A firm that rents survey aircraft to quarries, farms and builders needs a small VTOL fixed-wing drone. It must rise from a yard without a runway, cruise on its wing over a planned route, hold its airspeed in wind, and land where it started. Each renter is new to it. Units are set down hard, tipped over and packed in haste, and a damaged outer piece must be changed between two jobs.

The firm keeps its batteries: four-cell packs of 15.2 V and 5.5 Ah, 90 × 72 × 30 mm, 470 g, with an XT60 plug. Its cameras have a foot of 66 × 31 mm with corners of R9, and an M4 thread in a broad face, 8 mm from the end.

The maker moulds foam and plastics and has a small machine shop. It has no composite lay-up room, and its plastic edges don't fill below 0.7 mm.

| Need | Target or limit |
|---|---|
| Yearly volume | 3,000 |
| Payload | 0.5 kg |
| Take-off mass with payload | at most 2.2 kg |
| Cruise without payload | 0.85 h at a mean 90 W |
| Span | at most 1,250 mm |
| Longest piece when taken apart | at most 550 mm |
| Hard landing on any two feet, and pull-up in flight | 3 g at 2.2 kg |
| Standing on sloping ground | 15° |
| Use | outdoors, −15 to 40 °C |
| Change of a broken wing or landing leg | by hand, no tools, 5 minutes |
| Factory cost without battery | at most €450 |

**Design reasoning**

**What hard renters do to the loads**

1. **Load cases.** At 2.2 kg, 3 g is 2.2 × 9.81 × 3 = 65 N. On two feet that is 32 N each. In a pull-up each half of the wing carries 32 N, and I give half of that, 16 N, to the outer panel. Hover needs 21.6 / 4 = 5.4 N per rotor with four rotors.

**Getting off the ground without tilting parts**

2. **The whole aircraft tips over.** It stands nose up, climbs on four fixed rotors and pitches into cruise. A separate cruise motor would add 55 g plus a propeller, and leave four rotors idle in flight. Tilting rotors need servos and pivots, which renters would wear and knock, and which cost money. Fixed rotors leave no servo, tilting joint or control surface to buy or repair.

3. **Leaning rotors replace ailerons.** Propeller torque alone turns the aircraft weakly about its long axis. Each rotor therefore leans 9° outward and 6° toward the wing, always the way its own reaction torque acts. At 234 mm out and 153 mm off the wing, the thrust gains a lever of 234 × 0.103 + 153 × 0.156 = 48 mm. At 5.5 N that adds 0.26 N m to about 0.1 N m of torque. It costs 1.8% of the lift. A reflex of 0.6% of the chord trims the tailless wing.

4. **Rotor size.** The propellers are 229 mm across. Ideal hover power at full mass is 4 × 5.4 N × 7.3 m/s = 158 W; 180 mm propellers would need 27% more. At 153 mm from the middle plane the tips still clear the wing's skin by over 20 mm.

5. **Motor margin.** With half the shaft power lost in the air, each rotor takes 80 W at about 8,000 rpm, or 0.10 N m. The 2212 motor gives 0.12 N m lasting and 0.17 N m peak. At 980 rpm/V the peak needs 0.17 / 0.0097 = 17.5 A, inside a 35 A channel. I estimate 9.6 N per rotor at peak, still to be tested.

**A light skin over a hard skeleton**

6. **Moulded foam for wing and fuselage.** A 1.2 mm plastic skin on both faces of 0.15 m² of exposed wing would weigh 0.32 kg before any ribs. Foam also takes knocks. Hollows moulded into the bonded faces leave about 4 mm or more under the skin.

7. **Bought carbon tubes carry bending.** There is no lay-up room, so spars are stock tube. The main spar, 8 × 6 mm, runs 94 mm into a 10 mm sleeve that crosses the fuselage. In a pull-up it sees 16 N × 156 mm / 34 mm³ = 73 MPa at the sleeve's mouth. The span limit rules out a long, slender wing, so I take 1,100 mm with a chord of 200 mm beside the fuselage.

**One break line for packing and repair**

8. **Split at the arms.** A cut at the fuselage side would still need a second joint for the rotor arms. At x = 234 one joint serves both: the arm pushes onto the stub, the wing's spars pass through it, and one thumb screw a side holds wing and arm. With the propellers turned aside, the fuselage with its stubs is then the widest piece, 493 mm over its screw tongues.

9. **Tubes lead the landing load through the stubs' foam.** A foot 162 mm from the middle plane twists its arm with 32 × 0.162 = 5.2 N m. Two spars 47 mm apart take this as 110 N each. Over the 10 mm from the arm's middle to its sleeve, that is 110 × 10 / 17 = 65 MPa in the 6 mm rear spar. Glass-filled nylon sockets hold the sleeves, and a centre rib ties each rear sleeve to the main one beside the battery's well.

10. **Pylon, motor pod and leg are one arm.** Two shells of impact polypropylene, tough in the cold, meet in a welded seam. The closed pylon is about 60 × 16 mm with 1.2 mm walls. At 117 mm from the foot it sees about 32 × 117 / 1,400 = 3 MPa. I choose toughness here over stiffness.

**Propellers that give way**

11. **Folding blades.** Each blade turns on a 3 mm hardened pin and can swing aside in a tip-over. A blade pulls an estimated 280 N at full speed, so hub and plate hold the pin on both sides of it. The spinner clamps the plate and comes off with a 2.5 mm bar. The blade's trailing edge is 0.7 mm, the thinnest that fills.

**Balance with and without a camera**

12. **The battery moves.** It slides forward under the main sleeve with 0.6 mm to spare. Two spacers of 56.5 mm fill the way behind it. They go ahead of it, one at 0.3 kg of payload and both at 0.5 kg, so that the pack moves aft. Without a camera a 57 g steel counterweight in a foam holder fills the bay, and three steel trim weights add 18 g. That is dead mass, accepted because a tailless wing needs its weight forward.

13. **Wires and sensors.** One speed controller feeds four motors through three-pole plugs that mate as the arm goes on. The motion sensor hangs on soft mounts in an 11 g zinc unit; four mounts of 0.43 N/mm put its up-and-down resonance at 63 Hz, below the rotors' 110 to 175 Hz; its rocking is still to be tested. A silicone hose joins the airspeed probe to its sensor. Cooling air enters at the belly, passes the fins and leaves near the tail. The battery-voltage lead has the only three-pole signal plugs: with four poles, its socket would also take the airspeed lead and feed up to 17.4 V to a 5 V sensor.

14. **A lock above the rotors.** The battery plug lies between two rotors, and the radio alone would not keep a new renter's hands safe there. An arming button therefore sits in the avionics hatch, over 80 mm above the rotors. The flight controller is set to keep the motors locked on the ground until it is pressed, to lock them again when it is pressed after landing, and to ignore it in flight. The satellite module's buzzer confirms each press.

**How 3,000 a year are made**

- Foam bodies: bead moulding. Wings and fuselage top part along the leading edge, belly and inlays at their bonded faces. Most pockets have 1° of draft.
- Arms, sockets, ribs, seats, blades and the battery hatch: injection moulding. ASA goes on the outside of the fuselage, ABS inside it, glass-filled nylon at the joints and in the blades.
- Hub: milled, with reamed holes for pressed pins. Plate: stamped. Spinner: turned.
- Sensor housing and base: die-cast zinc.
- Weights: sawn and drilled steel bar.
- Bought: motors, speed controller, radios, arming button, tubes, plugs, mounts and screws.

**Assembly and service**

1. Bond sleeves, centre ribs and sockets into a spar box; bond it and the avionics frame into the fuselage top; lay the phase wires.
2. Fit tray, anchors and payload bush to the belly and bond it on. Add magnets, probe and nose cap.
3. Fit weights, boards, sensors, arming button and looms, then close the hatches.
4. Lay feet and plugs in the arm shells, weld them and drive the three body screws. Motors follow on their seats, which spares their bearings the weld.
5. Bond spars and root ribs into the wings and close them with the inlays.
6. Push on arms, then wings; tighten the thumb screws. Fit rotor heads, counterweight, battery and spacers.

A motor comes out after two screws, but its leads must be unsoldered.

**Check against the brief**

- Payload 0.5 kg: to be tested. Hover needs 5.5 N per rotor against an estimated 9.6 N. The bay, 67 × 32 mm at its floor, takes the camera's foot, with the screw 8 mm from its end. How far each payload still shifts the balance has to be worked out.
- Mass 2.2 kg: to be weighed. The budget is 1.60 − 0.06 + 0.50 = 2.04 kg, and it depends on light foam of about 45 g/l.
- Cruise 0.85 h: missed once a landing reserve is kept; the 90 W are still to be tested. 83.6 Wh / 90 W = 0.93 h, which leaves 7 Wh for hover and almost no reserve. The flight controller lands it with a fifth of the charge left, which cuts cruise to (0.8 × 83.6 − 7) / 90 = 0.67 h, and the aircraft is rated for that. 0.85 h would take (0.85 × 90 + 7) / 0.8 = 104 Wh, a quarter more than the pack holds, and more still for the added weight. The model has no such pack; its room and balance have to be worked out. Will the firm fly shorter routes, or allow a larger pack?
- Span: met, 1,100 mm.
- Longest piece: met, 493 mm for the fuselage; an arm measures about 527 mm if its blades are left pointing outward.
- 3 g: to be tested. Against about 500 MPa for carbon tube and 20 MPa for polypropylene, spars and pylons have margin in the cases above. Landing on both feet of one arm could put 65 N × 0.234 m = 15 N m on the middle of the main sleeve, 280 MPa if the foam took none. One foot's twist is worse: 110 N at 174 mm from the centre rib could then put 640 MPa on the rear sleeve. The foam's share has to be worked out before release, or the sleeve made thicker.
- Slope 15°: met; it tips at about 30°, legs loaded toward the belly.
- −15 to 40 °C: materials chosen for it; cold impact, the pack's charge in the cold and controller cooling to be tested. Rain and dust can enter by the cooling slots; the boards need a coating, which the model lacks.
- Route, airspeed in wind and return: sensors are fitted; to be flown.
- Change by hand: no tools needed; the 5 minutes are to be tested. Nose cap and airspeed probe can't be changed between two jobs, because they are bonded on: missed. They need screws or clips. A worn foot or arm plug costs a whole arm, because both are shut in.
- Cost: not costed; parts, moulds and labour must be priced before release. No servos, one motor type, stock tubes and stamped plates serve it. Mirrored moulds for wings and arms work against it.
- Other weak spots: there is no power switch; pulling the battery plug isolates the motors, but puts hands between two rotors. Their safety depends on the renter pressing the arming button first. This stays open: an isolating plug above the rotors has to be added.

design.py (build123d, millimetres) builds the pieces and their assembly, and ends with product, the parts list, where each made piece names the folder of its shop programs. Its other words: bodies: what moves as one, the first standing still; joins: how the copies of a body hold; cables: drawn only; order: each copy with the way it comes from, and how far; show: about six seconds of the product at work; yearly: how many are made in a year; spec: the ratings, loads, sizes and flows of such a product; drives: what moves each axis; tools: tool points with their payload; balances: it walks, flies, swims or balances. Part 1 of 3:

FILE: design.py
"""Tailsitting VTOL flying wing of 1100 span: foam airframe, two plug-in arms, four rotors with folding blades."""

import math
from bisect import bisect
from functools import cache
from itertools import accumulate

from build123d import *


# It stands nose up: x runs along the span, z along the fuselage. The back, with the hatches, faces -y; the belly faces +y.
BACK, BELLY = -1, 1

# Wing
HALF_SPAN = 550
ARM_X = 234  # middle of the arm, where stub and outer wing meet
TIP_X = 534  # where the tip's rounding starts
INCIDENCE = 1
CHORD_Y, CHORD_Z = 6.5, 279  # a point of the chord plane
THICKNESS = {BACK: 0.085, BELLY: 0.035}  # aerofoil, as shares of the chord
TRAILING_T = 2.4
REFLEX = 0.1  # the mean line sags 0.6% of the chord before the trailing edge, which trims the wing nose up
LEADING_EDGE = [(79, 332), (81.5, 320), (86.5, 310.5), (93.5, 306.5), (105, 304.2), (125, 300.3), (TIP_X, 220.5), (541, 218.5), (546, 214.5), (549, 208), (HALF_SPAN, 202)]  # x, z
TRAILING_EDGE = [(0, 65), (14, 66), (28, 70.5), (50, 85), (71, 100), (83, 104.7), (95, 105.5), (HALF_SPAN, 99.5)]  # x, z
TIP_THINNING = [(TIP_X, 1), (541, 0.9), (546, 0.68), (549, 0.38), (HALF_SPAN, 0.12)]  # x, share of the thickness

# Fuselage: z, half width, height of the back, depth of the belly, flare into the wing
FUSELAGE = [(60, 74, 5, 16, 1.5), (100, 86, 11, 27, 1.5), (135, 96, 20, 37, 1.5), (170, 102, 29, 42, 1.5), (215, 104, 37, 42, 1.5), (255, 98, 41, 41.5, 1.45), (295, 86, 43, 41.5, 1.25),
            (332, 79, 42.5, 42, 1.1), (352, 75.5, 41.5, 43, 1.05), (392, 67.5, 38, 47, 1), (420, 61, 31.5, 50.5, 1), (439, 56, 25.5, 50.2, 1), (452, 51, 20.5, 49, 1), (464, 44, 15, 44, 1),
            (472, 37, 11, 35, 1), (480, 24, 6, 19, 1), (484, 11, 2.8, 8, 1), (485, 4, 1.2, 3, 1)]
SECTION = {BACK: (2.1, 0.75), BELLY: (3.6, 0.85)}  # fullness of the section, and how steeply it meets the crease
ROOT_FADE = [(0, 0.25), (55, 0.25), (80, 0.65), (105, 1), (HALF_SPAN, 1)]  # x, share of the aerofoil left inside the fuselage
TAIL_ROUND = 32
NOSE_Z = FUSELAGE[-1][0]

# Arm, in its own frame: x from its middle, r = distance from the wing's middle plane
ARM_WALL = 1.2
POD_R, POD_Y, POD_Z = 18, 153, 227.5  # radius, place and rim of a motor pod
CANT, TOE = 9, 6  # each motor leans outward, and toward the wing
POD_TAPER = [(19, 192), (11, 177.5), (7.4, 166)]  # x, z of the facet that narrows the pod to the leg
POD_TAPER_TILT = 12
SOLE_Z = 2
COLLAR_W, COLLAR_Z0, COLLAR_Z1, COLLAR_R = 60, 134, 260, 26
COLLAR_PROUD, COLLAR_SUNK, COLLAR_DRAFT = 1.0, 0.6, 0.6
# From the collar along the pylon and down the leg: r, z of the inner edge; r, z of the outer edge; half thickness; fullness inside and outside; share of the wing's curve in r
LIMB = [(-9, 134, -9, 258, 28, 3.2, 3.2, 0), (-4, 136, -4, 256, 26, 3.2, 3.2, 0.7), (0, 142, 0, 251, 21.5, 3.2, 3.2, 1), (2.5, 149, 2.5, 245.5, 17, 3.1, 3, 1), (6.5, 156, 6.5, 240, 13, 3, 2.8, 1),
        (12, 162, 12, 235, 10, 2.9, 2.6, 1), (21, 166, 21, 231, 8.4, 2.8, 2.5, 0.9), (45, 167, 45, 227.5, 8, 2.8, 2.5, 0.3), (70, 167, 70, 224, 8, 2.9, 2.5, 0), (105, 166.5, 105, 219, 8.2, 3.1, 2.6, 0),
        (120, 166, 126, 216, 8.4, 3.4, 3, 0), (129, 164, 150, 213, 8.5, 3.7, 4, 0), (135, 159, 176, 198, 8.5, 4, 6, 0), (138, 152, 180, 165, 8.5, 4, 6, 0), (140, 136, 180, 136, 8.5, 4, 6, 0),
        (153.5, -2, 180, -2, 8.2, 4, 6, 0)]
FLARE_ROOM = 16  # how near to the collar the flare is cored, measured along the limb
FLARE_BASE = {BACK: 0, BELLY: 11}  # the y that r counts from in the flare's first section, which lies flat inside the wing
LIMB_SWELL_R = [(0, 0), (118, 0), (131, 1.4), (141, 5), (150, 6), (160, 2), (166, 0), (200, 0)]  # blend of the pylon into the pod: r, added thickness
LIMB_SWELL_Z = [(0, 0), (178, 0), (197, 1), (300, 1)]  # z, share of it

# Propeller, 9 x 6 inch
PROP_R, PROP_PITCH = 114.5, 152
BLADE_PIN_X = 10.5
# Radius, leading edge, trailing edge, thickness, share of the full blade angle
BLADE = [(12, 3, -3, 4.2, 0), (17, 3.6, -3.6, 3.6, 0.25), (24, 6, -6, 3, 0.65), (32, 10.5, -9, 2.6, 0.9), (41, 13, -10.5, 2.4, 1), (55, 12, -10.5, 2, 1), (80, 9, -8.5, 1.6, 1),
         (105, 5.8, -5.5, 1.2, 1), (111, 4.8, -4.5, 1.1, 1), (PROP_R, 2.5, -2.5, 1, 1)]
BLADE_NOSE, BLADE_TAIL = 0.4, 0.7  # lands of the round leading edge and of the trailing edge, which is the least that fills
BLADE_DROOP = 6
BLADE_EYE_D, BLADE_EYE_T, BLADE_HOLE = 8.6, 5.2, 3.2

# Motor 2212, 980 rpm/V; heights from its base
MOTOR_D, MOTOR_H, SHAFT_D, SHAFT_TOP = 27, 26.45, 5, 48
MOTOR_HOLES = [(pitch / 2 * math.cos(math.radians(a)), pitch / 2 * math.sin(math.radians(a))) for pitch, a in ((16, 45), (19, 135), (16, 225), (19, 315))]  # M3, 16 and 19 apart
BELL_HOLES = [(sx * 4.5, sy * 6.5) for sx in (-1, 1) for sy in (-1, 1)]  # M2, 9 x 13
STACK_Z0, STACK_H, STATOR_D, TEETH, POLES = 8, 12, 22, 12, 14
BEARING_Z, BEARING_BORE, BEARING_D, BEARING_W = (1, 16), 4, 9, 4  # two 684 bearings, without their balls
BASE_H = 4.5

# Rotor head; heights from the hub's underside
HUB_L, HUB_W, HUB_SHOULDER, HUB_EAR, HUB_CORNER_R = 30, 19.6, 5, 3.2, 5  # outline of hub and plate
HUB_T, HUB_BAR_W, HUB_BAR_H, HUB_H = 2.5, 8, 7, 13.4
WASHER_D, WASHER_T = 6, 1.5
FOLD_STOPS = (-131.5, 101.5)  # where an anticlockwise blade meets the hub, and the plate
PIN_D, PIN_L, PIN_Z = 3, 14, 1.3  # hardened: a blade pulls 280 N at full speed
PLATE_T = 2
HUB_BORE, HUB_PIN_HOLE, HUB_SCREW_HOLE, LEAD_IN = 5.1, 2.98, 2.2, 0.3  # the pins are pressed into reamed holes
PLATE_BORE, PLATE_PIN_HOLE = 5.2, 3.2
# The spinner drives nothing: screws key the hub to the bell, and the pins key the plate to the hub. Its M5 is right-handed on all four, and runs on a nylon locking patch
SPINNER_D, SPINNER_H, SPINNER_TIP_D, SPINNER_VENT, SPINNER_THREAD = 18, 13, 4.6, 2, 8
TOMMY_D, TOMMY_Z = 2.5, 9.4  # a bar through the cross hole tightens it to 1 N m
SPOT_D, SPOT_Y = 3, 4.2  # a spot face at each end of the cross hole, on which the drill starts

# Motor seat and foot
SEAT_T, SEAT_RING_R, SEAT_RING_H = 2.5, POD_R - ARM_WALL - 0.1, 1.5  # the ring is the seat's pilot in its pod
LUG_Y, LUG_Z, LUG_T, LUG_W = 10.3, -8.5, 3.4, 7  # the two lugs under the seat
LUG_SLOT = 2.9  # the screws cross the lugs aslant
LUG_X = -LUG_Z * math.tan(math.radians(CANT))
LEAD_X = -9.8  # where the motor's leads pass the seat
FOOT_Y, FOOT_W, FOOT_NECK = 162, 12, (6, 7)
FOOT_SCREW = (160.5, 19)  # r, z
SOLE_T = 1.8

# Thread-forming screws: pilot, clearance and counterbore of the 2.2 size
PILOT, CLEARANCE, COUNTERBORE = 1.75, 2.5, 4.8
BUSH_D, BUSH_L, BUSH_FLANGE_D, BUSH_FLANGE_T, BUSH_POCKET = 4.6, 6, 6.6, 1, 8  # what a screw clamps in a foam hatch
ANCHOR_BAR, ANCHOR_D, ANCHOR_L = (22, 9, 1.2), 4.9, 8  # the bar keeps an anchor from turning in the foam

# Inside the arm
CORE_X, CORE_Z0, CORE_Z1 = 8, 165, 238  # the box between the two collars
CORE_SCREW, CORE_WEB = (3, 232.6), 5.4  # y, z; width
SCREW_SEAT_X, POD_SCREW_SEAT_X = 3, 4.5
DOWELS = [(80, 177), (158, 112)]  # r, z of the pegs that locate the shells
PEG_PLAY = 0.9
LEG_RIBS, PYLON_RIBS = (55, 85, 140), (50, 105)
RIB_T = 1.0
PYLON_LEAD_Z, SLACK_Z, SLACK_R = 197, 177, 8  # a motor's leads hang in a loop in the leg's head, which lets its seat rise 70 out of the pod
FLARE_RIB_Z = CORE_Z0 + ARM_WALL / 2  # the core's rear wall runs on through both flares to the pylons' edges
# Lips of the outer shell lap into the inner one. They are the shear joint of an ultrasonic weld, which makes each pylon and leg a closed tube
LIP_H, LIP_T, LIP_PLAY = 1.5, 0.7, 0.05
WELD_BITE, WELD_LEAD_IN = 0.2, 0.4  # the bite is a lip's interference with the wall, which melts
PYLON_LIPS, LEG_LIPS = [(38, 47), (53, 75), (79, 101), (108, 120)], [(132, 114), (108, 90), (79, 61), (48, 30)]  # from r to r; from z to z
REAR_LIP_LEAN, FRONT_LIP_LEAN, LEG_LIP_LEAN = 0.3, 0.55, 0.1  # how far the wall curves in over a lip's height

# Wing joint
SPLIT_Y = 7  # the face on which belly and inlays are bonded
MAIN_SPAR, REAR_SPAR = (2.9, 223), (3.9, 176)  # y, z
MAIN_SPAR_D, REAR_SPAR_D, TUBE_WALL = 8, 6, 1
SPARS = [(MAIN_SPAR, MAIN_SPAR_D), (REAR_SPAR, REAR_SPAR_D)]
MAIN_SPAR_X, REAR_SPAR_X, SPAR_LEAD_IN = (130, 360), (200, 470), 0.5
MAIN_PLAY, REAR_PLAY, REAR_FLOAT = 0.2, 0.4, 0.5  # the main spar locates the wing; the rear one passes slots, and takes up 0.3 of error in their distance
# A centre rib ties each rear sleeve to the main one beside the battery, and leads the arm's pitching moment into the fuselage
CENTRE_RIB_X, CENTRE_RIB_T, CENTRE_RIB_Y, CENTRE_EYE_L, CENTRE_EYE_WALL = 56, 1.5, (4.5, 20), 8, 1.4
REAR_SLEEVE_X = CENTRE_RIB_X - CENTRE_EYE_L / 2
RIB_FACE, RIB_DEPTH, RIB_PLATE, RIB_WALL = CORE_X + 0.2, 13, 1.8, 1.2  # sockets and root ribs
RIB_FILLET = RIB_WALL / 2  # in all inside corners of their pockets
RIB_OUTLINE = [(-1.2, CORE_Z0), (11.6, CORE_Z0), (11.6, CORE_Z1), (-5.3, CORE_Z1), (-5.3, 205)]  # y, z
SLEEVE_END = ARM_X - RIB_FACE - RIB_PLATE
PLUG_Y, PLUG_Z, PLUG_W, PLUG_T, PLUG_PITCH = 4, {BACK: 206.5, BELLY: 191.5}, 12.4, 5.4, 3.5  # MR30
PLUG_L, PLUG_NOSE, JACK_L, JACK_SHOULDER = 6, 5, 10, 1.2  # a shoulder behind each socket takes the push of the plug
PLUG_X, PLUG_FLOAT, PLUG_LIP, PLUG_STOP_Z = CORE_X - 0.8, 0.2, 0.55, 5.4  # each plug floats between a lip of the inner shell and two ribs of the outer
THUMB_X, THUMB_Z, THUMB_HOLE, INSERT_HOLE = 7.5, 264, 3.4, 4  # x from the arm's middle; M3
TONGUE_Y, LATCH_Y, TONGUE_W, TONGUE_ARM = (3, 7), (7.05, 10), 10, 6.5
BELLY_OUTLINE = [(70, 490), (70, 420), (92, 335), (78, 300), (78, 288), (200, 265), (212, 270.5), (250, 270.5), (250, 155), (85, 155), (48, 104), (24, 90)]  # x, z
INLAY_X = ARM_X + RIB_FACE + RIB_DEPTH + 0.3
INLAY_OUTLINE = [(INLAY_X, CORE_Z0 + 1), (270, CORE_Z0 + 1), (278, 146), (526, 146), (526, 211), (368, 240), (276, 256), (270, 234), (INLAY_X, 234)]
DUCT = [(SLEEVE_END, 185), (66, 185), (66, 213), (SLEEVE_END, 213)]  # phase wires, along the stub
DUCT_BRIDGE = [(78, 196), (62, 196), (62, 229), (34, 258), (34, 280), (40, 280), (75, 236)]  # and over the main sleeve
DUCT_Y, BRIDGE_Y = 0, -5

FOAM_WALL = 4
TOP_HOLLOWS = [([(44, 286), (75, 286), (62, 385), (36.5, 385)], -6.5), ([(10, 391), (60, 391), (49, 437), (10, 440)], -40), ([(80, 233.5), (200, 233.5), (200, 259), (80, 282)], -40),
               ([(47, 246), (75, 238), (75, 281), (44, 281)], -6.5), ([(21, 98), (27, 98), (55, 128), (21, 128)], -7), ([(96, 157), (200, 157), (200, 167), (96, 167)], -40)]
BELLY_HOLLOWS = [([(34.5, 329), (71, 329), (58, 402), (34.5, 402)], 34), ([(51, 234.5), (83, 234.5), (67, 324), (51, 324)], 60), ([(61.5, 170.5), (80, 170.5), (89, 229.5), (61.5, 229.5)], 60),
                 ([(51, 137.5), (65.5, 137.5), (80, 165.5), (51, 165.5)], 60), ([(36, 106), (42, 106), (62, 132.5), (36, 132.5)], 60), ([(39.5, 407), (56, 407), (51, 431), (39.5, 431)], 60),
                 ([(2.5, 143), (36, 143), (36, 175), (2.5, 175)], 60), ([(2.5, 214), (36, 214), (36, 319), (2.5, 319)], 60), ([(95, 185), (200, 185), (200, 213), (95, 213)], 60)]
WING_HOLLOWS = [([(263, 184.5), (363, 184.5), (363, 213.5), (263, 213.5)], -20), ([(368, 184.5), (520, 184.5), (520, 206), (368, 232)], -20), ([(282, 152), (520, 152), (520, 167.5), (277, 167.5)], -20),
                ([(277, 232), (340, 232), (340, 239.5), (281, 250)], -20)]

# Nose
SEAM_Z, SEAM_TILT = 439.5, 15  # rim of the cap: its height at the crease, and its slope toward the belly
CAP_WALL, CAP_LAP, PLUG_GAP = 1.2, 7, 0.2
WINDOW_Y, WINDOW_Z, WINDOW_SLOPE = 5.5, 466, 26  # camera opening: its corner at the crease, and its slope
CAMERA_W, CAMERA_Y, CAMERA_Z = 67, (11, 43), 408  # bay for a payload's foot; its camera stands ahead of it in the opening, lens forward
CAMERA_MIDDLE = sum(CAMERA_Y) / 2
WEIGHT, WEIGHT_Z, HOLDER_GRIP, HOLDER_ROOM_Z = (16, 10, 46), 409, 0.3, 459
MOUNT_Y, MOUNT_Z, MOUNT_D, MOUNT_FLANGE_D, MOUNT_WALL, MOUNT_FLOOR, MOUNT_THREAD = 54.5, 416, 11, 16, 1.3, 1.5, 4  # a bush in the chin, whose M4 screw holds the counterweight or a payload
PROBE_Z, PROBE_BASE, PROBE_FOOT, PROBE_TIP, PROBE_TIP_Y = 413, (18, 32), (10, 13), (7, 9), -60
PROBE_BASE_T, PROBE_HOLE, PROBE_HOLE_Y, PROBE_SPIGOT = 2, 1.5, -54, 7
HOSE_D, PROBE_BORE, HOSE_WAY, BARB_D = 5, 4.4, 6, 3.2  # the hose, 5 x 2.5, is squeezed in the probe and stretched over the barb

# Avionics bay
HATCH_OUTLINE, HATCH_R = [(39, 384), (56, 231)], 15  # x, z
HATCH_SCREWS = [(sx * x, z) for x, z in ((28.5, 375.5), (45, 240)) for sx in (-1, 1)]
HATCH_SEAT_Y, HATCH_ROOM_Y = -12, -28
HATCH_SCREW_Y = HATCH_SEAT_Y - BUSH_L
BAY_OUTLINE = [(30, 368), (42, 247)]
FRAME_T, RAIL_X, RAIL_W, POST_D = 1.6, 15, 8, 6
RAIL_RIB = (1.2, 3.5)  # width and height, where the rails bridge the battery's tunnel
FC_Y, ESC_Y, BOARD_T = -1, -3, 1.6  # undersides of the boards
BOARD_SCREW_L = 6.5  # the points stay inside the frame, clear of the pack beneath it
FC_Z, FC_SIZE, FC_HOLES, FC_HOLE_D = 317, (36, 52), (30, 45), 2.7
ESC_Z, ESC_SIZE, ESC_HOLES, ESC_HOLE_D = 269, 38, 30.5, 3.1  # the usual 30.5 square for M3
TRIM, TRIM_R, TRIM_Z, TRIM_X, TRIM_HOLE = (14, 12, 5), 2, 360, (-RAIL_X, 0, RAIL_X), 3.2
AIRSPEED, AIRSPEED_X, AIRSPEED_Z = (12, 20, 8), -27, 296
CARD_NOTCH = (45.5, 20)  # in the bay's right wall, for the finger that draws the memory card: to x, width
FLOOR_HOLE = (10, 345, 354)  # half width, from z, to z
GPS, GPS_Z = (25, 25, 8), 346
BUTTON_Y, BUTTON_Z, BUTTON_FLANGE, BUTTON_BODY, BUTTON_CAP = -33.5, 368, (12, 1.5), (8, 10), (6, 1.5)  # arming button, sunk into the hatch above the rotors: seat, place, then diameter and height of each part

# Inertial unit, on the flight controller
IMU_Y, IMU_MOUNTS, IMU_SCREWS = -5.5, (26.8, 21.5), (20.4, 15.6)
IMU_BOX, IMU_WALL, IMU_FLANGE, IMU_LIFT = (19, 16, 6.5), 1.2, 1.5, 7
IMU_BOARD, IMU_PILOT, IMU_BOSS = (15.6, 12.6, 0.8), 1.5, (3, 2.6)
# The zinc housing makes the unit 11 g. Four hollow balls of 0.05 N/mm sideways and 0.43 N/mm along their axis tune it to 20 and 63 Hz, under the rotors' 110 to 175 Hz
DAMPER_NECK, DAMPER_D, DAMPER_WAIST, DAMPER_WALL, DAMPER_COLLAR = 3, 5.4, 2.6, 0.5, (4.2, 0.7)

# Battery bay
LID_W, LID_Z0, LID_Z1, LID_R, LID_T = 123, 134, 216, 20, 1.1
WELL_Z = (LID_Z0 + LID_Z1) / 2
# The pack drops into the well and slides forward under the main sleeve, to the end of its tunnel. Two spacers fill the way behind it, and it stands on them in hover.
# With a payload of 0.3 kg one spacer goes ahead of the pack, with 0.5 kg both
BATTERY, BATTERY_Y, BATTERY_Z, WELL_PLAY, TUNNEL_PLAY = (90, 72, 30), 8.5, 287, 1.8, 1
SPACER_L, SPACER_WALL, SPACER_NOTCH = (BATTERY_Z - WELL_Z + TUNNEL_PLAY) / 2, 5, (54, 8)  # the notches pass the pack's leads and the cooling air
SPACER_Z = [BATTERY_Z - BATTERY[1] / 2 - (k + 0.5) * SPACER_L for k in range(2)]
PAD = (8, 60, 2)  # under each rail of the frame, squeezed by a quarter
TRAY, STRAP_W, STRAP_T, STRAP_Z = (100, 30, 1.2), 15, 1, sum(SPACER_Z) / 2
MAGNETS, MAGNET_Y, MAGNET_D, MAGNET_H = [(sx * 55, WELL_Z + dz) for sx in (-1, 1) for dz in (-17, 14)], -2, 6, 3
MAGNET_NOTCH_R = 4.5  # at the floor of the notch that takes a magnet's boss
XT60, XT60_Z, XT60_PITCH = (16, 8.2, 16), 213, 7.2  # on the speed controller's tongue, which reaches over the main sleeve into the well
XT60_Y = ESC_Y - BOARD_T - XT60[1] / 2

# Belly compartments
BELLY_SEAT_Y, VENT_SEAT_Y, BELLY_FLOOR_Y = 38, 34, 14
RADIO_SCREW_Y, VENT_SCREW_Y = BELLY_SEAT_Y + BUSH_L, VENT_SEAT_Y + 3
RADIO_BAY, RADIO_HATCH, RADIO_SCREWS = (28, 343, 388), (34, 328, 403), [(0, 335), (0, 396)]  # half width, from z, to z
# Cooling air enters by the receiver hatch, passes the floor hole, the speed controller's fins and the well, and is drawn out where the belly rises to the tail
VENT_BAY, VENT_COVER, VENT_SCREWS = (16, 104, 130), (34, 100, 134), [(-26, 117), (26, 117)]
ANCHORS = [(x, BELLY_SEAT_Y, z, 0) for x, z in RADIO_SCREWS] + [(x, VENT_SEAT_Y, z, 90) for x, z in VENT_SCREWS]  # x, y, z, turn
VENT_SLOTS, VENT_PITCH = 5, 5
INLET, INLET_Z = (24, 4), (350, 358, 366)
AIR_WAYS = [((16, 209, 251), -14), ((16, 114, 140), 0.5)]  # half width, from z, to z; floor
FOAM_DRAFT, SEAM_GAP = 1, 0.15
SHUT_DRAFT = 4  # of faces on which the halves of a mould shut
GATE_ROOM, GATE_RELIEF_W = 0.6, 5  # what the foam leaves free at the stub of a moulding's gate


def tan(degrees):
    return math.tan(math.radians(degrees))


def curve(rows):
    """A smooth curve through the rows that never overshoots them, as a function of their first column."""
    keys = [r[0] for r in rows]
    rates = [[(v - u) / (b[0] - a[0]) for u, v in zip(a[1:], b[1:])] for a, b in zip(rows, rows[1:])]
    slopes = [rates[0], *([2 * p * q / (p + q) if p * q > 0 else 0 for p, q in zip(a, b)] for a, b in zip(rates, rates[1:])), rates[-1]]

    def at(key):
        k = min(max(bisect(keys, key) - 1, 0), len(rows) - 2)
        h = keys[k + 1] - keys[k]
        t = min(max((key - keys[k]) / h, 0), 1)
        out = [(1 + 2 * t) * (1 - t) ** 2 * a + t * (1 - t) ** 2 * h * p + t * t * (3 - 2 * t) * b + t * t * (t - 1) * h * q for a, b, p, q in zip(rows[k][1:], rows[k + 1][1:], slopes[k], slopes[k + 1])]
        return out if len(out) > 1 else out[0]

    return at


def steps(start, end, count):
    return [start + (end - start) * k / count for k in range(count + 1)]


def crowded(count):
    """Shares from 0 to 1 that lie closer at both ends."""
    return [0.4 * (1 - math.cos(math.pi * t)) + 0.2 * t for t in steps(0, 1, count)]


def chordwise(count):
    """Shares of a chord, closest at the leading edge."""
    return [0.25 * (1 - math.cos(math.pi * t)) + 0.5 * (1 - math.cos(math.pi * t / 2)) for t in steps(0, 1, count)]


def spline(points):
    return Edge.make_spline([Vector(p) for p in points], parameters=list(range(len(points))))


def closed(*runs):
    """An outline of splines, with a straight line across each gap between them."""
    edges = []
    for run, following in zip(runs, [*runs[1:], runs[0]]):
        if len(run) > 1:
            edges.append(spline(run))
        if (Vector(run[-1]) - Vector(following[0])).length > 1e-6:
            edges.append(Edge.make_line(run[-1], following[0]))
    return Wire(edges)


def block(x0, x1, y0, y1, z0, z1):
    return Solid.make_box(abs(x1 - x0), abs(y1 - y0), abs(z1 - z0), Plane((min(x0, x1), min(y0, y1), min(z0, z1))))


def at_x(x):
    """Sketch plane across the span: y and z as drawn, extruding toward +x."""
    return Plane.YZ.offset(x)


def at_y(y):
    """Sketch plane of the plan: x and z as drawn, extruding toward the back."""
    return Plane.XZ.offset(-y)


def flipped(shape, plane=Plane.YZ):
    return shape.mirror(plane)


def panel(u0, u1, v0, v1, radius=0):
    with BuildSketch() as sketch, Locations(((u0 + u1) / 2, (v0 + v1) / 2)):
        RectangleRounded(abs(u1 - u0), abs(v1 - v0), radius) if radius else Rectangle(abs(u1 - u0), abs(v1 - v0))
    return sketch.sketch


def centred(half_width, z0, z1, radius, grow=0.0):
    return panel(-half_width - grow, half_width + grow, z0 - grow, z1 + grow, radius + grow)


def outline(points, radius=0, grow=0.0):
    anticlockwise = sum(a[0] * b[1] - a[1] * b[0] for a, b in zip(points, [*points[1:], points[0]])) > 0
    with BuildSketch() as sketch:
        Polygon(*(points if anticlockwise else points[::-1]), align=None)
        if radius:
            fillet(sketch.vertices(), radius)
        if grow:
            offset(amount=grow, kind=Kind.INTERSECTION)
    return sketch.sketch


def relieved(seat, z, width=GATE_RELIEF_W):
    """The plan of a moulding's seat, with a relief where its edge has the gate, at z on the middle line."""
    with BuildSketch() as plan:
        add(seat)
        add(centred(width / 2, z - GATE_ROOM, z + GATE_ROOM, 0.2))
    return plan.sketch


def both_sides(points):
    return [*points, *((-x, z) for x, z in points[::-1])]


def discs(d, places):
    with BuildSketch() as sketch, Locations(*places):
        Circle(d / 2)
    return sketch.sketch


def prism(plane, sketch, amount, draft):
    """The sketch drawn out from the plane, narrowing by the draft."""
    with BuildPart() as drawn:
        extrude(sketch, amount=abs(amount), taper=draft)
    return plane.location * (drawn.part if amount > 0 else flipped(drawn.part, Plane.XY))


def along_x(sketch, x0, x1, draft=0):
    return prism(at_x(x0), sketch, x1 - x0, draft)


def along_y(sketch, y0, y1, draft=0):
    return prism(at_y(y0), sketch, y0 - y1, draft)


def along_z(sketch, z0, z1, draft=0):
    return prism(Plane.XY.offset(z0), sketch, z1 - z0, draft)


def pair(shape):
    """A feature of the right side, and its twin on the left."""
    return [shape, flipped(shape)]


def turned(profile):
    """A solid of revolution about z, from its corners (r, z)."""
    with BuildPart() as solid:
        with BuildSketch(Plane.XZ):
            Polygon(*profile, align=None)
        revolve(axis=Axis.Z)
    return solid.part


def without(body, *pockets):
    with BuildPart() as piece:
        add(body)
        for pocket in pockets:
            add(pocket, mode=Mode.SUBTRACT)
    return piece.part


def placed(piece, places):
    return [place * piece for place in places]


# ---------------------------------------------------------------- the skin
fuselage_at, trailing_z, wing_leading_z, root_fade, tip_thinning = map(curve, (FUSELAGE, TRAILING_EDGE, LEADING_EDGE, ROOT_FADE, TIP_THINNING))


def chord_y(z):
    return CHORD_Y + (CHORD_Z - z) * tan(INCIDENCE)


@cache
def leading_z(x):
    """The outline in plan: the fuselage's side, then the wing's leading edge."""
    if x >= LEADING_EDGE[0][0]:
        return wing_leading_z(x)
    low, high = LEADING_EDGE[0][1], NOSE_Z
    for _ in range(45):
        middle = (low + high) / 2
        low, high = (middle, high) if fuselage_at(middle)[0] > x else (low, middle)
    return low


def skin_y(x, z, side):
    """Where the back or the belly lies: the aerofoil and the fuselage's section, blended."""
    x = abs(x)
    front, rear = leading_z(x), trailing_z(x)
    along = min(max((front - z) / (front - rear), 0), 1)
    root = ROOT_FADE[-2][0]
    chord = (leading_z(max(x, root)) - trailing_z(max(x, root))) * root_fade(x)
    wing, reflex = 2.6 * math.sqrt(along) * (1 - along) * THICKNESS[side] * chord * tip_thinning(x), REFLEX * along ** 6 * (1 - along) * chord
    half, back, belly, flare = fuselage_at(z)
    full, steep = SECTION[side]
    tail = math.sqrt(1 - (1 - min(max(z - rear, 0) / TAIL_ROUND, 1)) ** 2)
    body = (back if side == BACK else belly) * max(1 - (x / half) ** full, 0) ** (steep * flare ** 1.5) * tail if along > 1e-6 else 0
    return chord_y(z) + reflex + side * ((wing ** 2.2 + body ** 2.2) ** (1 / 2.2) + TRAILING_T / 2 * along)


def aerofoil(x, count):
    front, rear = leading_z(abs(x)), trailing_z(abs(x))
    stations = [front + (rear - front) * t for t in chordwise(count)[::-1]]
    return closed([(x, skin_y(x, z, BACK), z) for z in stations], [(x, skin_y(x, z, BELLY), z) for z in stations[::-1]])


@cache
def centre_skin():
    """Fuselage and wing stubs, lofted through sections that lie evenly along the outline."""
    ribs = [8, 20, 31, 40, 47, 52.5, 56.5, 60, 63.3, 66.5, 69.5, 72.5, 75.2, 77.7, 80, 83, 89, 98, 109, 122, 137, 154, 173, 193, 214, ARM_X + 1]
    return Solid.make_loft([aerofoil(x, 26) for x in [-x for x in ribs[::-1]] + ribs])


@cache
def wing_skin():
    panel = Solid.make_loft([aerofoil(x, 16) for x in (ARM_X - 1, TIP_X)], ruled=True)
    tip = Solid.make_loft([aerofoil(x, 16) for x in (TIP_X, 538, 542, 545.5, 548, 549.4, HALF_SPAN)])
    return panel.fuse(tip)


def skin_patch(half_width, z0, z1, side, sunk, base_y):
    """A pad from the plane base_y out to the skin, or to a surface that lies sunk below it."""
    return Solid.make_loft([closed([(x, skin_y(x, z, side) - side * sunk, z) for z in steps(z0, z1, 10)], [(x, base_y, z1)], [(x, base_y, z0)]) for x in steps(-half_width, half_width, 14)])


@cache
def nose_skin(sunk, z0):
    """The nose from z0 to its tip, or the room that lies sunk below it."""
    top, sections = NOSE_Z - 0.3 - sunk, []
    for t in steps(0, 1, 15):
        z = z0 + (top - z0) * math.sin(t * math.pi / 2) ** 0.9
        runs = []
        for side in (BACK, BELLY):
            lift = sunk * ((z - z0) / (top - z0)) ** 3
            source, (full, steep) = z + lift, SECTION[side]
            half = fuselage_at(source)[0]
            thin = sunk - lift * 0.9
            run = []
            for u in crowded(18):
                x = half * (2 * u - 1)
                y = skin_y(x, source, side) if 0 < u < 1 else chord_y(source)
                height = abs(skin_y(0, source, side) - chord_y(source))
                run.append((x * (1 - 1.25 * thin / half), chord_y(z) + (y - chord_y(source)) * (1 - 1.1 * thin / height), z))
            runs.append(run[::-side])
        sections.append(closed(*runs))
    return Solid.make_loft(sections)


# ---------------------------------------------------------------- foam airframe
def seam_frame(lift=0.0):
    return Pos(0, chord_y(SEAM_Z), SEAM_Z + lift) * Rot(-SEAM_TILT, 0, 0)


def camera_window(inset=0.0):
    """What the cap leaves open toward the belly."""
    y, z = WINDOW_Y + inset, WINDOW_Z + inset
    return along_x(outline([(y, z), (y + 60, z - 60 * tan(WINDOW_SLOPE)), (y + 60, z + 30), (y - 30 * tan(3.5), z + 30)]), -70, 70)


@cache
def arm_room():
    """What the collars, the core and a socket or root rib take from the foam, outboard of the arm's middle."""
    with BuildPart() as room:
        for side in (BACK, BELLY):
            add(along_y(relieved(collar_outline(0.2), COLLAR_Z1, 7.6), SPLIT_Y - 3, side * 28).cut(wing_seat(-COLLAR_SUNK - 0.1, COLLAR_DRAFT, side)) & block(-0.5, 35, -30, 30, 100, 300))
        add(block(-0.5, RIB_FACE + RIB_DEPTH + 0.1, -25, 25, CORE_Z0 - 0.3, CORE_Z1 + 0.3))
    return room.part


def hollow(corners, floor_y, side, face=SPLIT_Y):
    """A pocket in a bonded face that leaves an even wall under the skin."""
    def floor(u, v):
        x, z = ((a * (1 - u) + b * u) * (1 - v) + (d * (1 - u) + c * u) * v for a, b, c, d in zip(*corners))
        slopes = [(skin_y(x + dx, z + dz, side) - skin_y(x - dx, z - dz, side)) / 4 for dx, dz in ((2, 0), (0, 2))]
        return x, side * max(side * skin_y(x, z, side) - FOAM_WALL * math.hypot(1, *slopes), side * face + 1), z

    rows = [[floor(u, v) for u in steps(-0.03, 1.03, 7)] for v in steps(-0.03, 1.03, 7)]
    room = Solid.make_loft([closed(row, *([(x, face - side * 2, z)] for x, _, z in (row[-1], row[0]))) for row in rows])
    return room & along_y(outline(corners, 3), face - side * 0.5, floor_y, FOAM_DRAFT)


def spar_channel(spar, d, x0, x1):
    """A round-bottomed groove that opens toward the belly."""
    y, z = spar
    with BuildSketch() as section:
        with Locations((y, z)):
            Circle(d / 2 + 0.05)
        add(panel(y, SPLIT_Y + 0.5, z - d / 2 - 0.05, z + d / 2 + 0.05))
    return along_x(section.sketch, x0, x1)


@cache
def fuselage_body():
    with BuildPart() as body:
        add(centre_skin() & block(0.05 - ARM_X, ARM_X - 0.05, -70, 70, 50, 500))
        add(seam_frame(-0.05) * block(-80, 80, -80, 80, 0, 90), mode=Mode.SUBTRACT)
        add(nose_skin(CAP_WALL + 0.15, 415) & seam_frame() * block(-80, 80, -80, 80, -2, CAP_LAP))  # spigot for the cap
        add(pair(Pos(ARM_X, 0, 0) * flipped(arm_room())), mode=Mode.SUBTRACT)
    return body.part


def belly_outline(grow=0.0):
    return outline(both_sides(BELLY_OUTLINE), 6, grow)


def battery_pocket(play, front):
    return centred(BATTERY[0] / 2 + play, WELL_Z - BATTERY[1] / 2 - play, front, 3)


def centre_rib_plate(grow=0.0):
    return panel(CENTRE_RIB_Y[0] - grow, CENTRE_RIB_Y[1] + grow, REAR_SPAR[1] - 4 - grow, MAIN_SPAR[1] + 5 + grow, 2)


def centre_rib_room(side):
    """The slot and the seats of the eyes that a centre rib takes from the fuselage top, or from the belly."""
    plate, half, face = centre_rib_plate(0.1).bounding_box(), CENTRE_EYE_L / 2 + 0.2, SPLIT_Y - side * 0.5
    slot = along_y(panel(CENTRE_RIB_X - CENTRE_RIB_T / 2 - 0.2, CENTRE_RIB_X + CENTRE_RIB_T / 2 + 0.2, plate.min.Y - 0.2, plate.max.Y + 0.2), face, plate.max.X + GATE_ROOM if side == BELLY else plate.min.X, 0.6)
    eyes = [(place, d + 2 * TUBE_WALL + 2 * CENTRE_EYE_WALL + 0.3) for place, d in SPARS]
    ends = CENTRE_RIB_X - half, CENTRE_RIB_X + half if side == BELLY else DUCT_BRIDGE[1][0] + 2  # in the top they run into the duct
    return [slot, *(along_x(discs(d + 0.1, [place]), *ends) if side == BELLY else spar_channel(place, d, *ends) for place, d in eyes)]


def lid_outline(grow=0.0):
    return centred(LID_W / 2, LID_Z0, LID_Z1, LID_R, grow)


def lid_skin(sunk):
    return skin_patch(LID_W / 2 + 4 + sunk, LID_Z0 - 4 - sunk, LID_Z1 + 4 + sunk, BACK, sunk, 20 + sunk)


def vent_skin(sunk):
    return skin_patch(VENT_COVER[0] + 4 + sunk, VENT_COVER[1] - 4 - sunk, VENT_COVER[2] + 4 + sunk, BELLY, sunk, 20 - sunk)


def hatch_outline(grow=0.0):
    return outline(both_sides(HATCH_OUTLINE), HATCH_R, grow)


def frame_outline(grow=0.0):
    with BuildSketch() as plan:
        (front_x, front_z), (rear_x, rear_z) = HATCH_SCREWS[1], HATCH_SCREWS[3]
        for x in (-RAIL_X, RAIL_X):
            add(panel(x - RAIL_W / 2 - grow, x + RAIL_W / 2 + grow, rear_z, front_z))
        for x, z, width in ((front_x, front_z, 9), (rear_x, rear_z, 9), (RAIL_X, TRIM_Z, 10)):
            with Locations((0, z)):
                SlotCenterToCenter(2 * x, width + 2 * grow)
        add(panel(AIRSPEED_X - AIRSPEED[0] / 2 - grow, -RAIL_X, AIRSPEED_Z - AIRSPEED[1] / 2 - grow, AIRSPEED_Z + AIRSPEED[1] / 2 + grow, 1 + grow))  # shelf of the airspeed sensor
    return plan.sketch


def probe_frame(lift=0.0):
    """On the back at the probe, with x and y in the skin and z out of it."""
    slope = math.degrees(math.atan((skin_y(0, PROBE_Z + 15, BACK) - skin_y(0, PROBE_Z - 15, BACK)) / 30))
    return Plane(Pos(0, skin_y(0, PROBE_Z, BACK) - lift, PROBE_Z) * Rot(90 - slope, 0, 0))


def probe_base(grow=0.0):
    with BuildSketch() as base, Locations((0, PROBE_Z)):
        Ellipse(PROBE_BASE[0] / 2 + grow, PROBE_BASE[1] / 2 + grow)
    return base.sketch


def tongue_plan(reach, grow=0.0):
    """A strip from a socket or root rib to the thumb screw; x counts from the arm's middle toward the strip's own side."""
    x0, x1, z0, z1 = RIB_FACE - grow, RIB_FACE + TONGUE_ARM + grow, THUMB_Z - TONGUE_W / 2 - grow, THUMB_Z + TONGUE_W / 2 + grow
    end = reach - TONGUE_W / 2 - grow
    return outline([(x0, CORE_Z1 - 1), (x1, CORE_Z1 - 1), (x1, z1), (end, z1), (end, z0), (x0, z0)])


@cache
def top_pockets():
    """What is sunk into the fuselage top from its bonded face, and what from the back."""
    face = SPLIT_Y + 0.5
    inside = [
        along_y(belly_outline(SEAM_GAP + 65 * tan(FOAM_DRAFT / 2)), SPLIT_Y + 65, SPLIT_Y, FOAM_DRAFT / 2),
        spar_channel(MAIN_SPAR, MAIN_SPAR_D + 2 * TUBE_WALL, -ARM_X, ARM_X),
        *pair(spar_channel(REAR_SPAR, REAR_SPAR_D + 2 * TUBE_WALL, REAR_SLEEVE_X - 0.2, ARM_X)),
        *(twin for room in centre_rib_room(BACK) for twin in pair(room)),
        *pair(along_y(outline(DUCT, 3), face, DUCT_Y, FOAM_DRAFT)),
        *pair(along_y(outline(DUCT_BRIDGE, 3), face, BRIDGE_Y, FOAM_DRAFT)),
        *pair(Pos(ARM_X, 0, 0) * flipped(along_y(tongue_plan(0, 0.15), face, TONGUE_Y[0] - 0.1))),
        along_y(outline(both_sides(BAY_OUTLINE), 8), face, HATCH_SEAT_Y - 0.5, FOAM_DRAFT),
        along_y(battery_pocket(WELL_PLAY, WELL_Z + BATTERY[1] / 2 + WELL_PLAY), face, -35, FOAM_DRAFT),
        along_y(panel(0, CARD_NOTCH[0], FC_Z + IMU_Y - CARD_NOTCH[1] / 2, FC_Z + IMU_Y + CARD_NOTCH[1] / 2, 1), face, HATCH_SEAT_Y - 0.5, FOAM_DRAFT),
        along_y(frame_outline(0.15), face, SPLIT_Y - FRAME_T - 0.05),
        along_y(discs(POST_D + 0.3, HATCH_SCREWS), face, HATCH_SEAT_Y - 0.5, FOAM_DRAFT),
        *(along_y(centred(*plan, 1), face, floor_y, FOAM_DRAFT) for plan, floor_y in AIR_WAYS),
        along_y(centred(HOSE_WAY / 2, BAY_OUTLINE[0][1] - 4, PROBE_Z - 1, 1), face, HATCH_SEAT_Y - 0.2, FOAM_DRAFT),  # way of the hose, which deepens past the hatch
        along_y(centred(HOSE_WAY / 2 + 0.2, HATCH_OUTLINE[0][1] + FOAM_WALL, PROBE_Z, 1), face, HATCH_SEAT_Y - 9, FOAM_DRAFT),
        along_y(discs(PROBE_SPIGOT + 1.2, [(0, PROBE_Z)]), face, -30, FOAM_DRAFT),
        *(twin for corners, floor_y in TOP_HOLLOWS for twin in pair(hollow(corners, floor_y, BACK))),
    ]
    depth = 23
    mouth = MAGNET_NOTCH_R + depth * tan(SHUT_DRAFT)
    with BuildPart() as notches:  # room for the lid's magnet bosses, and seats of the magnets that face them
        for x, z in MAGNETS:
            add(along_y(panel(x - math.copysign(13, x), x + math.copysign(mouth, x), z - mouth, z + mouth, mouth - 0.1), MAGNET_Y - depth, MAGNET_Y, SHUT_DRAFT))
        add(along_y(discs(MAGNET_D + 0.1, MAGNETS), MAGNET_Y - 1, MAGNET_Y + MAGNET_H))
    outside = [
        along_y(hatch_outline(SEAM_GAP + 38 * tan(FOAM_DRAFT)), HATCH_SEAT_Y - 38, HATCH_SEAT_Y, FOAM_DRAFT),
        along_y(lid_outline(0.25), -45, 10).cut(lid_skin(LID_T + 0.1)),
        notches.part,
        Pos(0, skin_y(0, LID_Z0, BACK) - 10, LID_Z0 - 1) * Rot(90, 0, 0) * Solid.make_sphere(14),  # finger dent
        along_y(relieved(probe_base(0.15), PROBE_Z - PROBE_BASE[1] / 2, 3), -50, -15) & probe_frame(-PROBE_BASE_T - 0.05).location * block(-30, 30, -30, 30, 0, 30),
    ]
    return inside, outside


def make_fuselage_top():
    inside, outside = top_pockets()
    return without(fuselage_body(), *inside, *outside)


def camera_bay(z0, grow=0.0):
    """A socket that opens toward the nose"""
    return along_z(centred(CAMERA_W / 2, *CAMERA_Y, 9, grow + 0.5), WINDOW_Z + 3, z0, 0.5)


@cache
def belly_body():
    return fuselage_body() & along_y(belly_outline(), SPLIT_Y, SPLIT_Y + 60, FOAM_DRAFT / 2)


@cache
def belly_pockets():
    """What is sunk into the belly from its bonded face, and what from outside"""
    face, floor_y = SPLIT_Y - 0.5, BATTERY_Y + BATTERY[2]
    anchors = []
    for x, y, z, turn in ANCHORS:
        with BuildSketch() as bar, Locations((x, z)):
            SlotOverall(ANCHOR_BAR[0] + 0.8 + 2 * GATE_ROOM, ANCHOR_BAR[1] + 1, rotation=turn)
        anchors += [along_y(bar.sketch, y + 22, y - ANCHOR_BAR[2], FOAM_DRAFT), along_y(discs(ANCHOR_D + 0.3, [(x, z)]), y, y - ANCHOR_L - 0.5, FOAM_DRAFT)]
    inside = [
        along_y(battery_pocket(TUNNEL_PLAY, BATTERY_Z + BATTERY[1] / 2 + 0.6), face, floor_y, FOAM_DRAFT),
        along_y(centred(TRAY[0] / 2, STRAP_Z - TRAY[1] / 2, STRAP_Z + TRAY[1] / 2, 3, 0.75), face, floor_y + TRAY[2], FOAM_DRAFT),
        along_y(centred(GATE_RELIEF_W / 2, STRAP_Z - TRAY[1] / 2, STRAP_Z + TRAY[1] / 2, 0.3, GATE_ROOM + 0.1), floor_y - 0.5, floor_y + TRAY[2]),  # for the tray's gate, either way round
        along_y(centred(BATTERY[0] / 2 + 2, STRAP_Z - STRAP_W / 2 - 1, STRAP_Z + STRAP_W / 2 + 1, 1), floor_y, floor_y + TRAY[2] + STRAP_T + 0.2),
        along_x(discs(MAIN_SPAR_D + 2 * TUBE_WALL + 0.1, [MAIN_SPAR]), -ARM_X, ARM_X),
        *pair(along_x(discs(REAR_SPAR_D + 2 * TUBE_WALL + 0.1, [REAR_SPAR]), REAR_SLEEVE_X - 0.2, ARM_X)),
        *(twin for room in centre_rib_room(BELLY) for twin in pair(room)),
        along_y(centred(*FLOOR_HOLE, 2), face, BELLY_FLOOR_Y + 0.5, FOAM_DRAFT),
        along_y(centred(4, FLOOR_HOLE[2] - 3, CAMERA_Z + 5, 1), face, BELLY_FLOOR_Y - 2.5, FOAM_DRAFT),  # way of a camera's lead
        along_y(centred(*VENT_BAY, 4), face, BELLY_FLOOR_Y + 0.5, FOAM_DRAFT),
        *(twin for corners, floor_y in BELLY_HOLLOWS for twin in pair(hollow(corners, floor_y, BELLY))),
    ]
    outside = [
        along_y(centred(*RADIO_HATCH, 10, SEAM_GAP + 22 * tan(FOAM_DRAFT)), BELLY_SEAT_Y + 22, BELLY_SEAT_Y, FOAM_DRAFT),
        along_y(centred(*RADIO_BAY, 4, 0.8), 60, BELLY_FLOOR_Y, FOAM_DRAFT),
        along_y(relieved(centred(*VENT_COVER, 8, 0.25), VENT_COVER[2]), 60, 30).cut(vent_skin(LID_T + 0.1)),
        along_y(centred(*VENT_BAY, 4, 1.2), 60, BELLY_FLOOR_Y, FOAM_DRAFT),
        *anchors,
        along_y(discs(MOUNT_FLANGE_D + 2 * GATE_ROOM, [(0, MOUNT_Z)]), 60, MOUNT_Y - MOUNT_WALL, FOAM_DRAFT),
        along_y(discs(MOUNT_D + 0.1, [(0, MOUNT_Z)]), MOUNT_Y, CAMERA_Y[1] - 1, 0.5),
    ]
    return inside, outside


def make_fuselage_belly():
    inside, outside = belly_pockets()
    return without(belly_body(), *inside, *outside, camera_bay(CAMERA_Z))


def make_avionics_hatch():
    (_, front), (half, rear) = HATCH_OUTLINE
    with BuildPart() as hatch:
        add(skin_patch(half + 3, rear - 4, front + 4, BACK, 0, 5) & along_y(hatch_outline(), HATCH_SEAT_Y, -50, FOAM_DRAFT))
        room = along_y(hatch_outline(-FOAM_WALL - 0.5), HATCH_SEAT_Y, HATCH_ROOM_Y, FOAM_DRAFT).cut(along_y(discs(BUSH_POCKET + 2 * FOAM_WALL, HATCH_SCREWS), -45, 0, FOAM_DRAFT))
        add(room & skin_patch(half - 2, rear, front, BACK, FOAM_WALL + 0.5, 0), mode=Mode.SUBTRACT)
        add(along_y(discs(BUSH_POCKET, HATCH_SCREWS), -45, HATCH_SCREW_Y + BUSH_FLANGE_T, 0.55), mode=Mode.SUBTRACT)
        add(along_y(discs(BUSH_D + 0.1, HATCH_SCREWS), -45, HATCH_SEAT_Y), mode=Mode.SUBTRACT)
        add(along_y(discs(BUTTON_FLANGE[0] + 0.6, [(0, BUTTON_Z)]), -45, BUTTON_Y, FOAM_DRAFT), mode=Mode.SUBTRACT)
        add(along_y(discs(BUTTON_BODY[0] + 0.1, [(0, BUTTON_Z)]), -45, HATCH_SEAT_Y), mode=Mode.SUBTRACT)
    return hatch.part


def make_receiver_hatch():
    half, rear, front = RADIO_HATCH
    with BuildPart() as hatch:
        add(skin_patch(half + 3, rear - 3, front + 3, BELLY, 0, 20) & along_y(centred(*RADIO_HATCH, 10), BELLY_SEAT_Y, 65, FOAM_DRAFT))
        add(along_y(centred(*RADIO_BAY, 4), BELLY_SEAT_Y, BELLY_SEAT_Y + 12, FOAM_DRAFT) & skin_patch(half, rear, front, BELLY, FOAM_WALL, 25), mode=Mode.SUBTRACT)
        add(along_y(discs(BUSH_POCKET, RADIO_SCREWS), 60, RADIO_SCREW_Y - BUSH_FLANGE_T, FOAM_DRAFT), mode=Mode.SUBTRACT)
        with BuildSketch(at_y(60)):
            with Locations(*RADIO_SCREWS):
                Circle(BUSH_D / 2 + 0.05)
            with Locations(*((0, z) for z in INLET_Z)):  # cooling air passes here and through the vent cover
                SlotOverall(*INLET)
        extrude(amount=60 - BELLY_SEAT_Y, mode=Mode.SUBTRACT)
    return hatch.part


@cache
def wing_body():
    return without(wing_skin() & block(ARM_X + 0.05, 600, -30, 30, 50, 300), Pos(ARM_X, 0, 0) * arm_room())


@cache
def wing_pockets():
    """The seat of the inlay, the spars' grooves and the room round the thumb screw, all open toward the belly"""
    return [*(hollow(corners, floor_y, BACK) for corners, floor_y in WING_HOLLOWS),
            along_y(outline([(x - 10 if x == INLAY_X else x, z) for x, z in INLAY_OUTLINE], 4, SEAM_GAP + 12 * tan(FOAM_DRAFT)), SPLIT_Y + 12, SPLIT_Y, FOAM_DRAFT),
            spar_channel(MAIN_SPAR, MAIN_SPAR_D, ARM_X, MAIN_SPAR_X[1] + 0.2), spar_channel(REAR_SPAR, REAR_SPAR_D, ARM_X, REAR_SPAR_X[1] + 0.2),
            along_y(panel(ARM_X - 3, ARM_X + RIB_FACE + TONGUE_ARM + 0.4, CORE_Z1 - 3, THUMB_Z + TONGUE_W / 2 + 0.5, 0.4), 20, TONGUE_Y[0] - 1.3, 0.5)]


@cache
def make_right_wing():
    return without(wing_body(), *wing_pockets())


def make_left_wing():
    return flipped(make_right_wing())


@cache
def make_right_inlay():
    return wing_body() & along_y(outline(INLAY_OUTLINE, 4), SPLIT_Y, SPLIT_Y + 12, FOAM_DRAFT)


def make_left_inlay():
    return flipped(make_right_inlay())


def make_counterweight_holder():
    """A foam nose that fills the camera opening, on a shank that plugs into the camera bay."""
    with BuildPart() as holder:
        add(nose_skin(0, 432) & camera_window(PLUG_GAP))
        add(camera_bay(CAMERA_Z + 0.5, HOLDER_GRIP).cut(camera_window(0.6)))
        with BuildSketch(Plane.XY.offset(CAMERA_Z)), Locations((0, CAMERA_MIDDLE)):
            RectangleRounded(CAMERA_W - 2 * FOAM_WALL, CAMERA_Y[1] - CAMERA_Y[0] - 2 * FOAM_WALL, 4)
        extrude(amount=HOLDER_ROOM_Z - CAMERA_Z, taper=FOAM_DRAFT, mode=Mode.SUBTRACT)
        with BuildSketch(Plane.XY.offset(CAMERA_Z)), Locations((0, CAMERA_Y[1] - WEIGHT[1] / 2 + 0.6)):  # the weight lies in a notch of the shank
            Rectangle(WEIGHT[0] + 0.9, WEIGHT[1] + 2.2)
        extrude(amount=WEIGHT_Z + WEIGHT[2] - CAMERA_Z, taper=0.5, mode=Mode.SUBTRACT)
    return holder.part

def make_nose_weight():
    with BuildPart() as weight:
        Box(*WEIGHT, align=(Align.CENTER, Align.MAX, Align.MIN))
        with Locations(Plane.XZ.location * Pos(0, MOUNT_Z - WEIGHT_Z)):
            Hole(MOUNT_THREAD / 2)
    return weight.part


def make_battery_spacer():
    width, height = BATTERY[0], BATTERY[2]
    with BuildPart() as spacer:
        with BuildSketch(Plane.XY.offset(height)):
            RectangleRounded(width, SPACER_L, 3)
        extrude(amount=-height, taper=FOAM_DRAFT)
        with BuildSketch(Plane.XY.offset(height)):
            RectangleRounded(width - 2 * SPACER_WALL, SPACER_L - 2 * SPACER_WALL, 3)
        extrude(amount=-height, taper=FOAM_DRAFT, mode=Mode.SUBTRACT)
        add(spacer_notches(), mode=Mode.SUBTRACT)
    return spacer.part


def spacer_notches():
    return along_z(centred(SPACER_NOTCH[0] / 2, -SPACER_L / 2 - 2, SPACER_L / 2 + 2, 0), BATTERY[2], BATTERY[2] - SPACER_NOTCH[1], 3)


def make_trim_weight():
    with BuildPart() as weight:
        with BuildSketch():
            RectangleRounded(*TRIM[:2], TRIM_R)
        extrude(amount=TRIM[2])
        Hole(TRIM_HOLE / 2)
    return weight.part


# ---------------------------------------------------------------- mouldings of the fuselage
def make_nose_cap():
    with BuildPart() as cap:
        add(nose_skin(0, 416) & seam_frame() * block(-80, 80, -80, 80, 0, 90))
        add(nose_skin(CAP_WALL, 415), mode=Mode.SUBTRACT)
        add(camera_window(), mode=Mode.SUBTRACT)
    return cap.part


def make_airspeed_probe():
    root = skin_y(0, PROBE_Z, BACK)
    with BuildPart() as probe:
        add(along_y(probe_base(), -15, -50) & probe_frame().location * block(-30, 30, -30, 30, -PROBE_BASE_T, 0.2))
        with BuildSketch(probe_frame()):
            Ellipse(PROBE_BASE[0] / 2 - 0.4, PROBE_BASE[1] / 2 - 0.2)
        with BuildSketch(probe_frame(1.8)):
            Ellipse(PROBE_FOOT[0] / 2 + 0.8, PROBE_FOOT[1] / 2 + 2)
        loft()
        for y, (width, length) in ((root + 0.3, (PROBE_FOOT[0] + 0.2, PROBE_FOOT[1] + 0.2)), (PROBE_TIP_Y, PROBE_TIP)):
            with BuildSketch(at_y(y)), Locations((0, PROBE_Z)):
                Ellipse(width / 2, length / 2)
        loft()
        fillet(probe.faces().sort_by(Axis.Y)[0].edges(), 1.5)
        add(along_y(discs(PROBE_SPIGOT, [(0, PROBE_Z)]), root + 0.5, root + 7, 1))
        add(along_y(discs(PROBE_BORE, [(0, PROBE_Z)]), root + 7, PROBE_TIP_Y + 2, 0.5), mode=Mode.SUBTRACT)
        add(along_z(discs(PROBE_HOLE, [(0, PROBE_HOLE_Y)]), PROBE_Z, PROBE_Z + 10), mode=Mode.SUBTRACT)  # faces the airstream
    return probe.part


def make_battery_hatch():
    with BuildPart() as lid:
        add(lid_skin(0) & along_y(lid_outline(), 10, -45))
        bosses = without(along_y(discs(MAGNET_D + 3.2, MAGNETS), -25, MAGNET_Y, 0.7), along_y(discs(MAGNET_D + 0.1, MAGNETS), MAGNET_Y, MAGNET_Y - MAGNET_H),
                         along_y(discs(MAGNET_D - 0.6, MAGNETS), MAGNET_Y - 1, -25, 0.7))
        add(lid_skin(LID_T).cut(bosses), mode=Mode.SUBTRACT)
    return lid.part


def make_vent_cover():
    with BuildPart() as cover:
        add(vent_skin(0) & along_y(centred(*VENT_COVER, 8), 30, 60))
        add(vent_skin(LID_T).cut(along_y(discs(8.4, VENT_SCREWS), 51, VENT_SEAT_Y, 1)), mode=Mode.SUBTRACT)
        add(along_y(discs(COUNTERBORE + 0.5, VENT_SCREWS), 51, VENT_SCREW_Y, 1), mode=Mode.SUBTRACT)
        with BuildSketch(at_y(51)):
            with Locations(*VENT_SCREWS):
                Circle(CLEARANCE / 2)
            with Locations((0, (VENT_BAY[1] + VENT_BAY[2]) / 2)), GridLocations(0, VENT_PITCH, 1, VENT_SLOTS):
                SlotOverall(2 * VENT_BAY[0] - 6, VENT_PITCH / 2)
        extrude(amount=20, mode=Mode.SUBTRACT)
    return cover.part


def make_screw_anchor():
    with BuildPart() as anchor:
        with BuildSketch():
            SlotOverall(*ANCHOR_BAR[:2])
        extrude(amount=-ANCHOR_BAR[2])
        add(turned([(0, 0), (ANCHOR_D / 2, 0), (ANCHOR_D / 2 - 0.1, -ANCHOR_L), (0, -ANCHOR_L)]))
        Hole(PILOT / 2)
    return anchor.part


def make_hatch_bush():
    return turned([(CLEARANCE / 2, 0), (BUSH_FLANGE_D / 2, 0), (BUSH_FLANGE_D / 2, -BUSH_FLANGE_T), (BUSH_D / 2, -BUSH_FLANGE_T), (BUSH_D / 2 - 0.06, -BUSH_L), (CLEARANCE / 2, -BUSH_L)])


def make_payload_bush():
    r, flange, length = MOUNT_D / 2, MOUNT_FLANGE_D / 2, MOUNT_Y - CAMERA_Y[1]
    return turned([(r - MOUNT_WALL, 0), (flange, 0), (flange, -MOUNT_WALL), (r, -MOUNT_WALL), (r - 0.1, -length), (2.25, -length), (2.25, MOUNT_FLOOR - length), (r - MOUNT_WALL - 0.1, MOUNT_FLOOR - length)])


def make_battery_tray():
    """Lies flush in the well's floor, and ties the strap to the foam."""
    with BuildPart() as tray:
        with BuildSketch():
            RectangleRounded(*TRAY[:2], 3)
            with GridLocations(BATTERY[0] + STRAP_T, 0, 2, 1):  # slots of the strap
                RectangleRounded(2.4, STRAP_W + 1.5, 0.6, mode=Mode.SUBTRACT)
            with GridLocations(27, 0, 3, 1):  # windows
                RectangleRounded(22, TRAY[1] - 12, 4, mode=Mode.SUBTRACT)
        extrude(amount=TRAY[2])
    return tray.part


def grid(width, length, x=0, y=0):
    return [(x + sx * width / 2, y + sy * length / 2) for sx in (-1, 1) for sy in (-1, 1)]


BOARD_POSTS = [(grid(*FC_HOLES, 0, FC_Z), FC_Y), (grid(ESC_HOLES, ESC_HOLES, 0, ESC_Z), ESC_Y)]  # places, and the y of their tops


def make_avionics_frame():
    face = SPLIT_Y - FRAME_T
    with BuildPart() as frame:
        add(along_y(frame_outline(), SPLIT_Y, face))
        add(along_y(discs(POST_D, HATCH_SCREWS), face, HATCH_SEAT_Y, 1))
        for x in (-RAIL_X, RAIL_X):
            add(along_y(panel(x - RAIL_RIB[0] / 2, x + RAIL_RIB[0] / 2, HATCH_SCREWS[3][1], FC_Z - FC_HOLES[1] / 2), face, face - RAIL_RIB[1], 1))
        for places, top in BOARD_POSTS:
            add(along_y(discs(5, places), face, top, 1))
            add(along_y(discs(PILOT + 0.05, places), SPLIT_Y, top, 0.55), mode=Mode.SUBTRACT)
        add(along_y(discs(TRIM_HOLE - 0.2, [(x, TRIM_Z) for x in TRIM_X]), face, face - TRIM[2] + 1, 0.5))
        add(along_y(discs(PILOT + 0.05, HATCH_SCREWS), HATCH_SEAT_Y + 9, HATCH_SEAT_Y, 0.6), mode=Mode.SUBTRACT)
        add(along_y(discs(POST_D - 3, HATCH_SCREWS), SPLIT_Y, HATCH_SEAT_Y + 9, 1), mode=Mode.SUBTRACT)
    return frame.part


# ---------------------------------------------------------------- wing joint; x counts from the arm's middle toward the piece's own side
def plug_windows(grow):
    with BuildSketch() as windows, Locations(*((PLUG_Y, z) for z in PLUG_Z.values())):
        RectangleRounded(PLUG_T + 2 * grow, PLUG_W + 2 * grow, 1 + grow)
    return windows.sketch


def spar_ways(play):
    """A round hole for the main spar, and a slot for the rear one."""
    with BuildSketch() as ways:
        add(discs(MAIN_SPAR_D + play, [MAIN_SPAR]))
        with Locations(REAR_SPAR):
            SlotOverall(REAR_SPAR_D + play + REAR_FLOAT, REAR_SPAR_D + play, rotation=90)
    return ways.sketch


def rounded_pocket(pocket, mouth_x):
    """The pocket with every inside corner rounded, up to its mouth."""
    return [room.fillet(RIB_FILLET, [edge for edge in room.edges() if edge.center().X < mouth_x - 0.01]) for room in pocket.solids()]
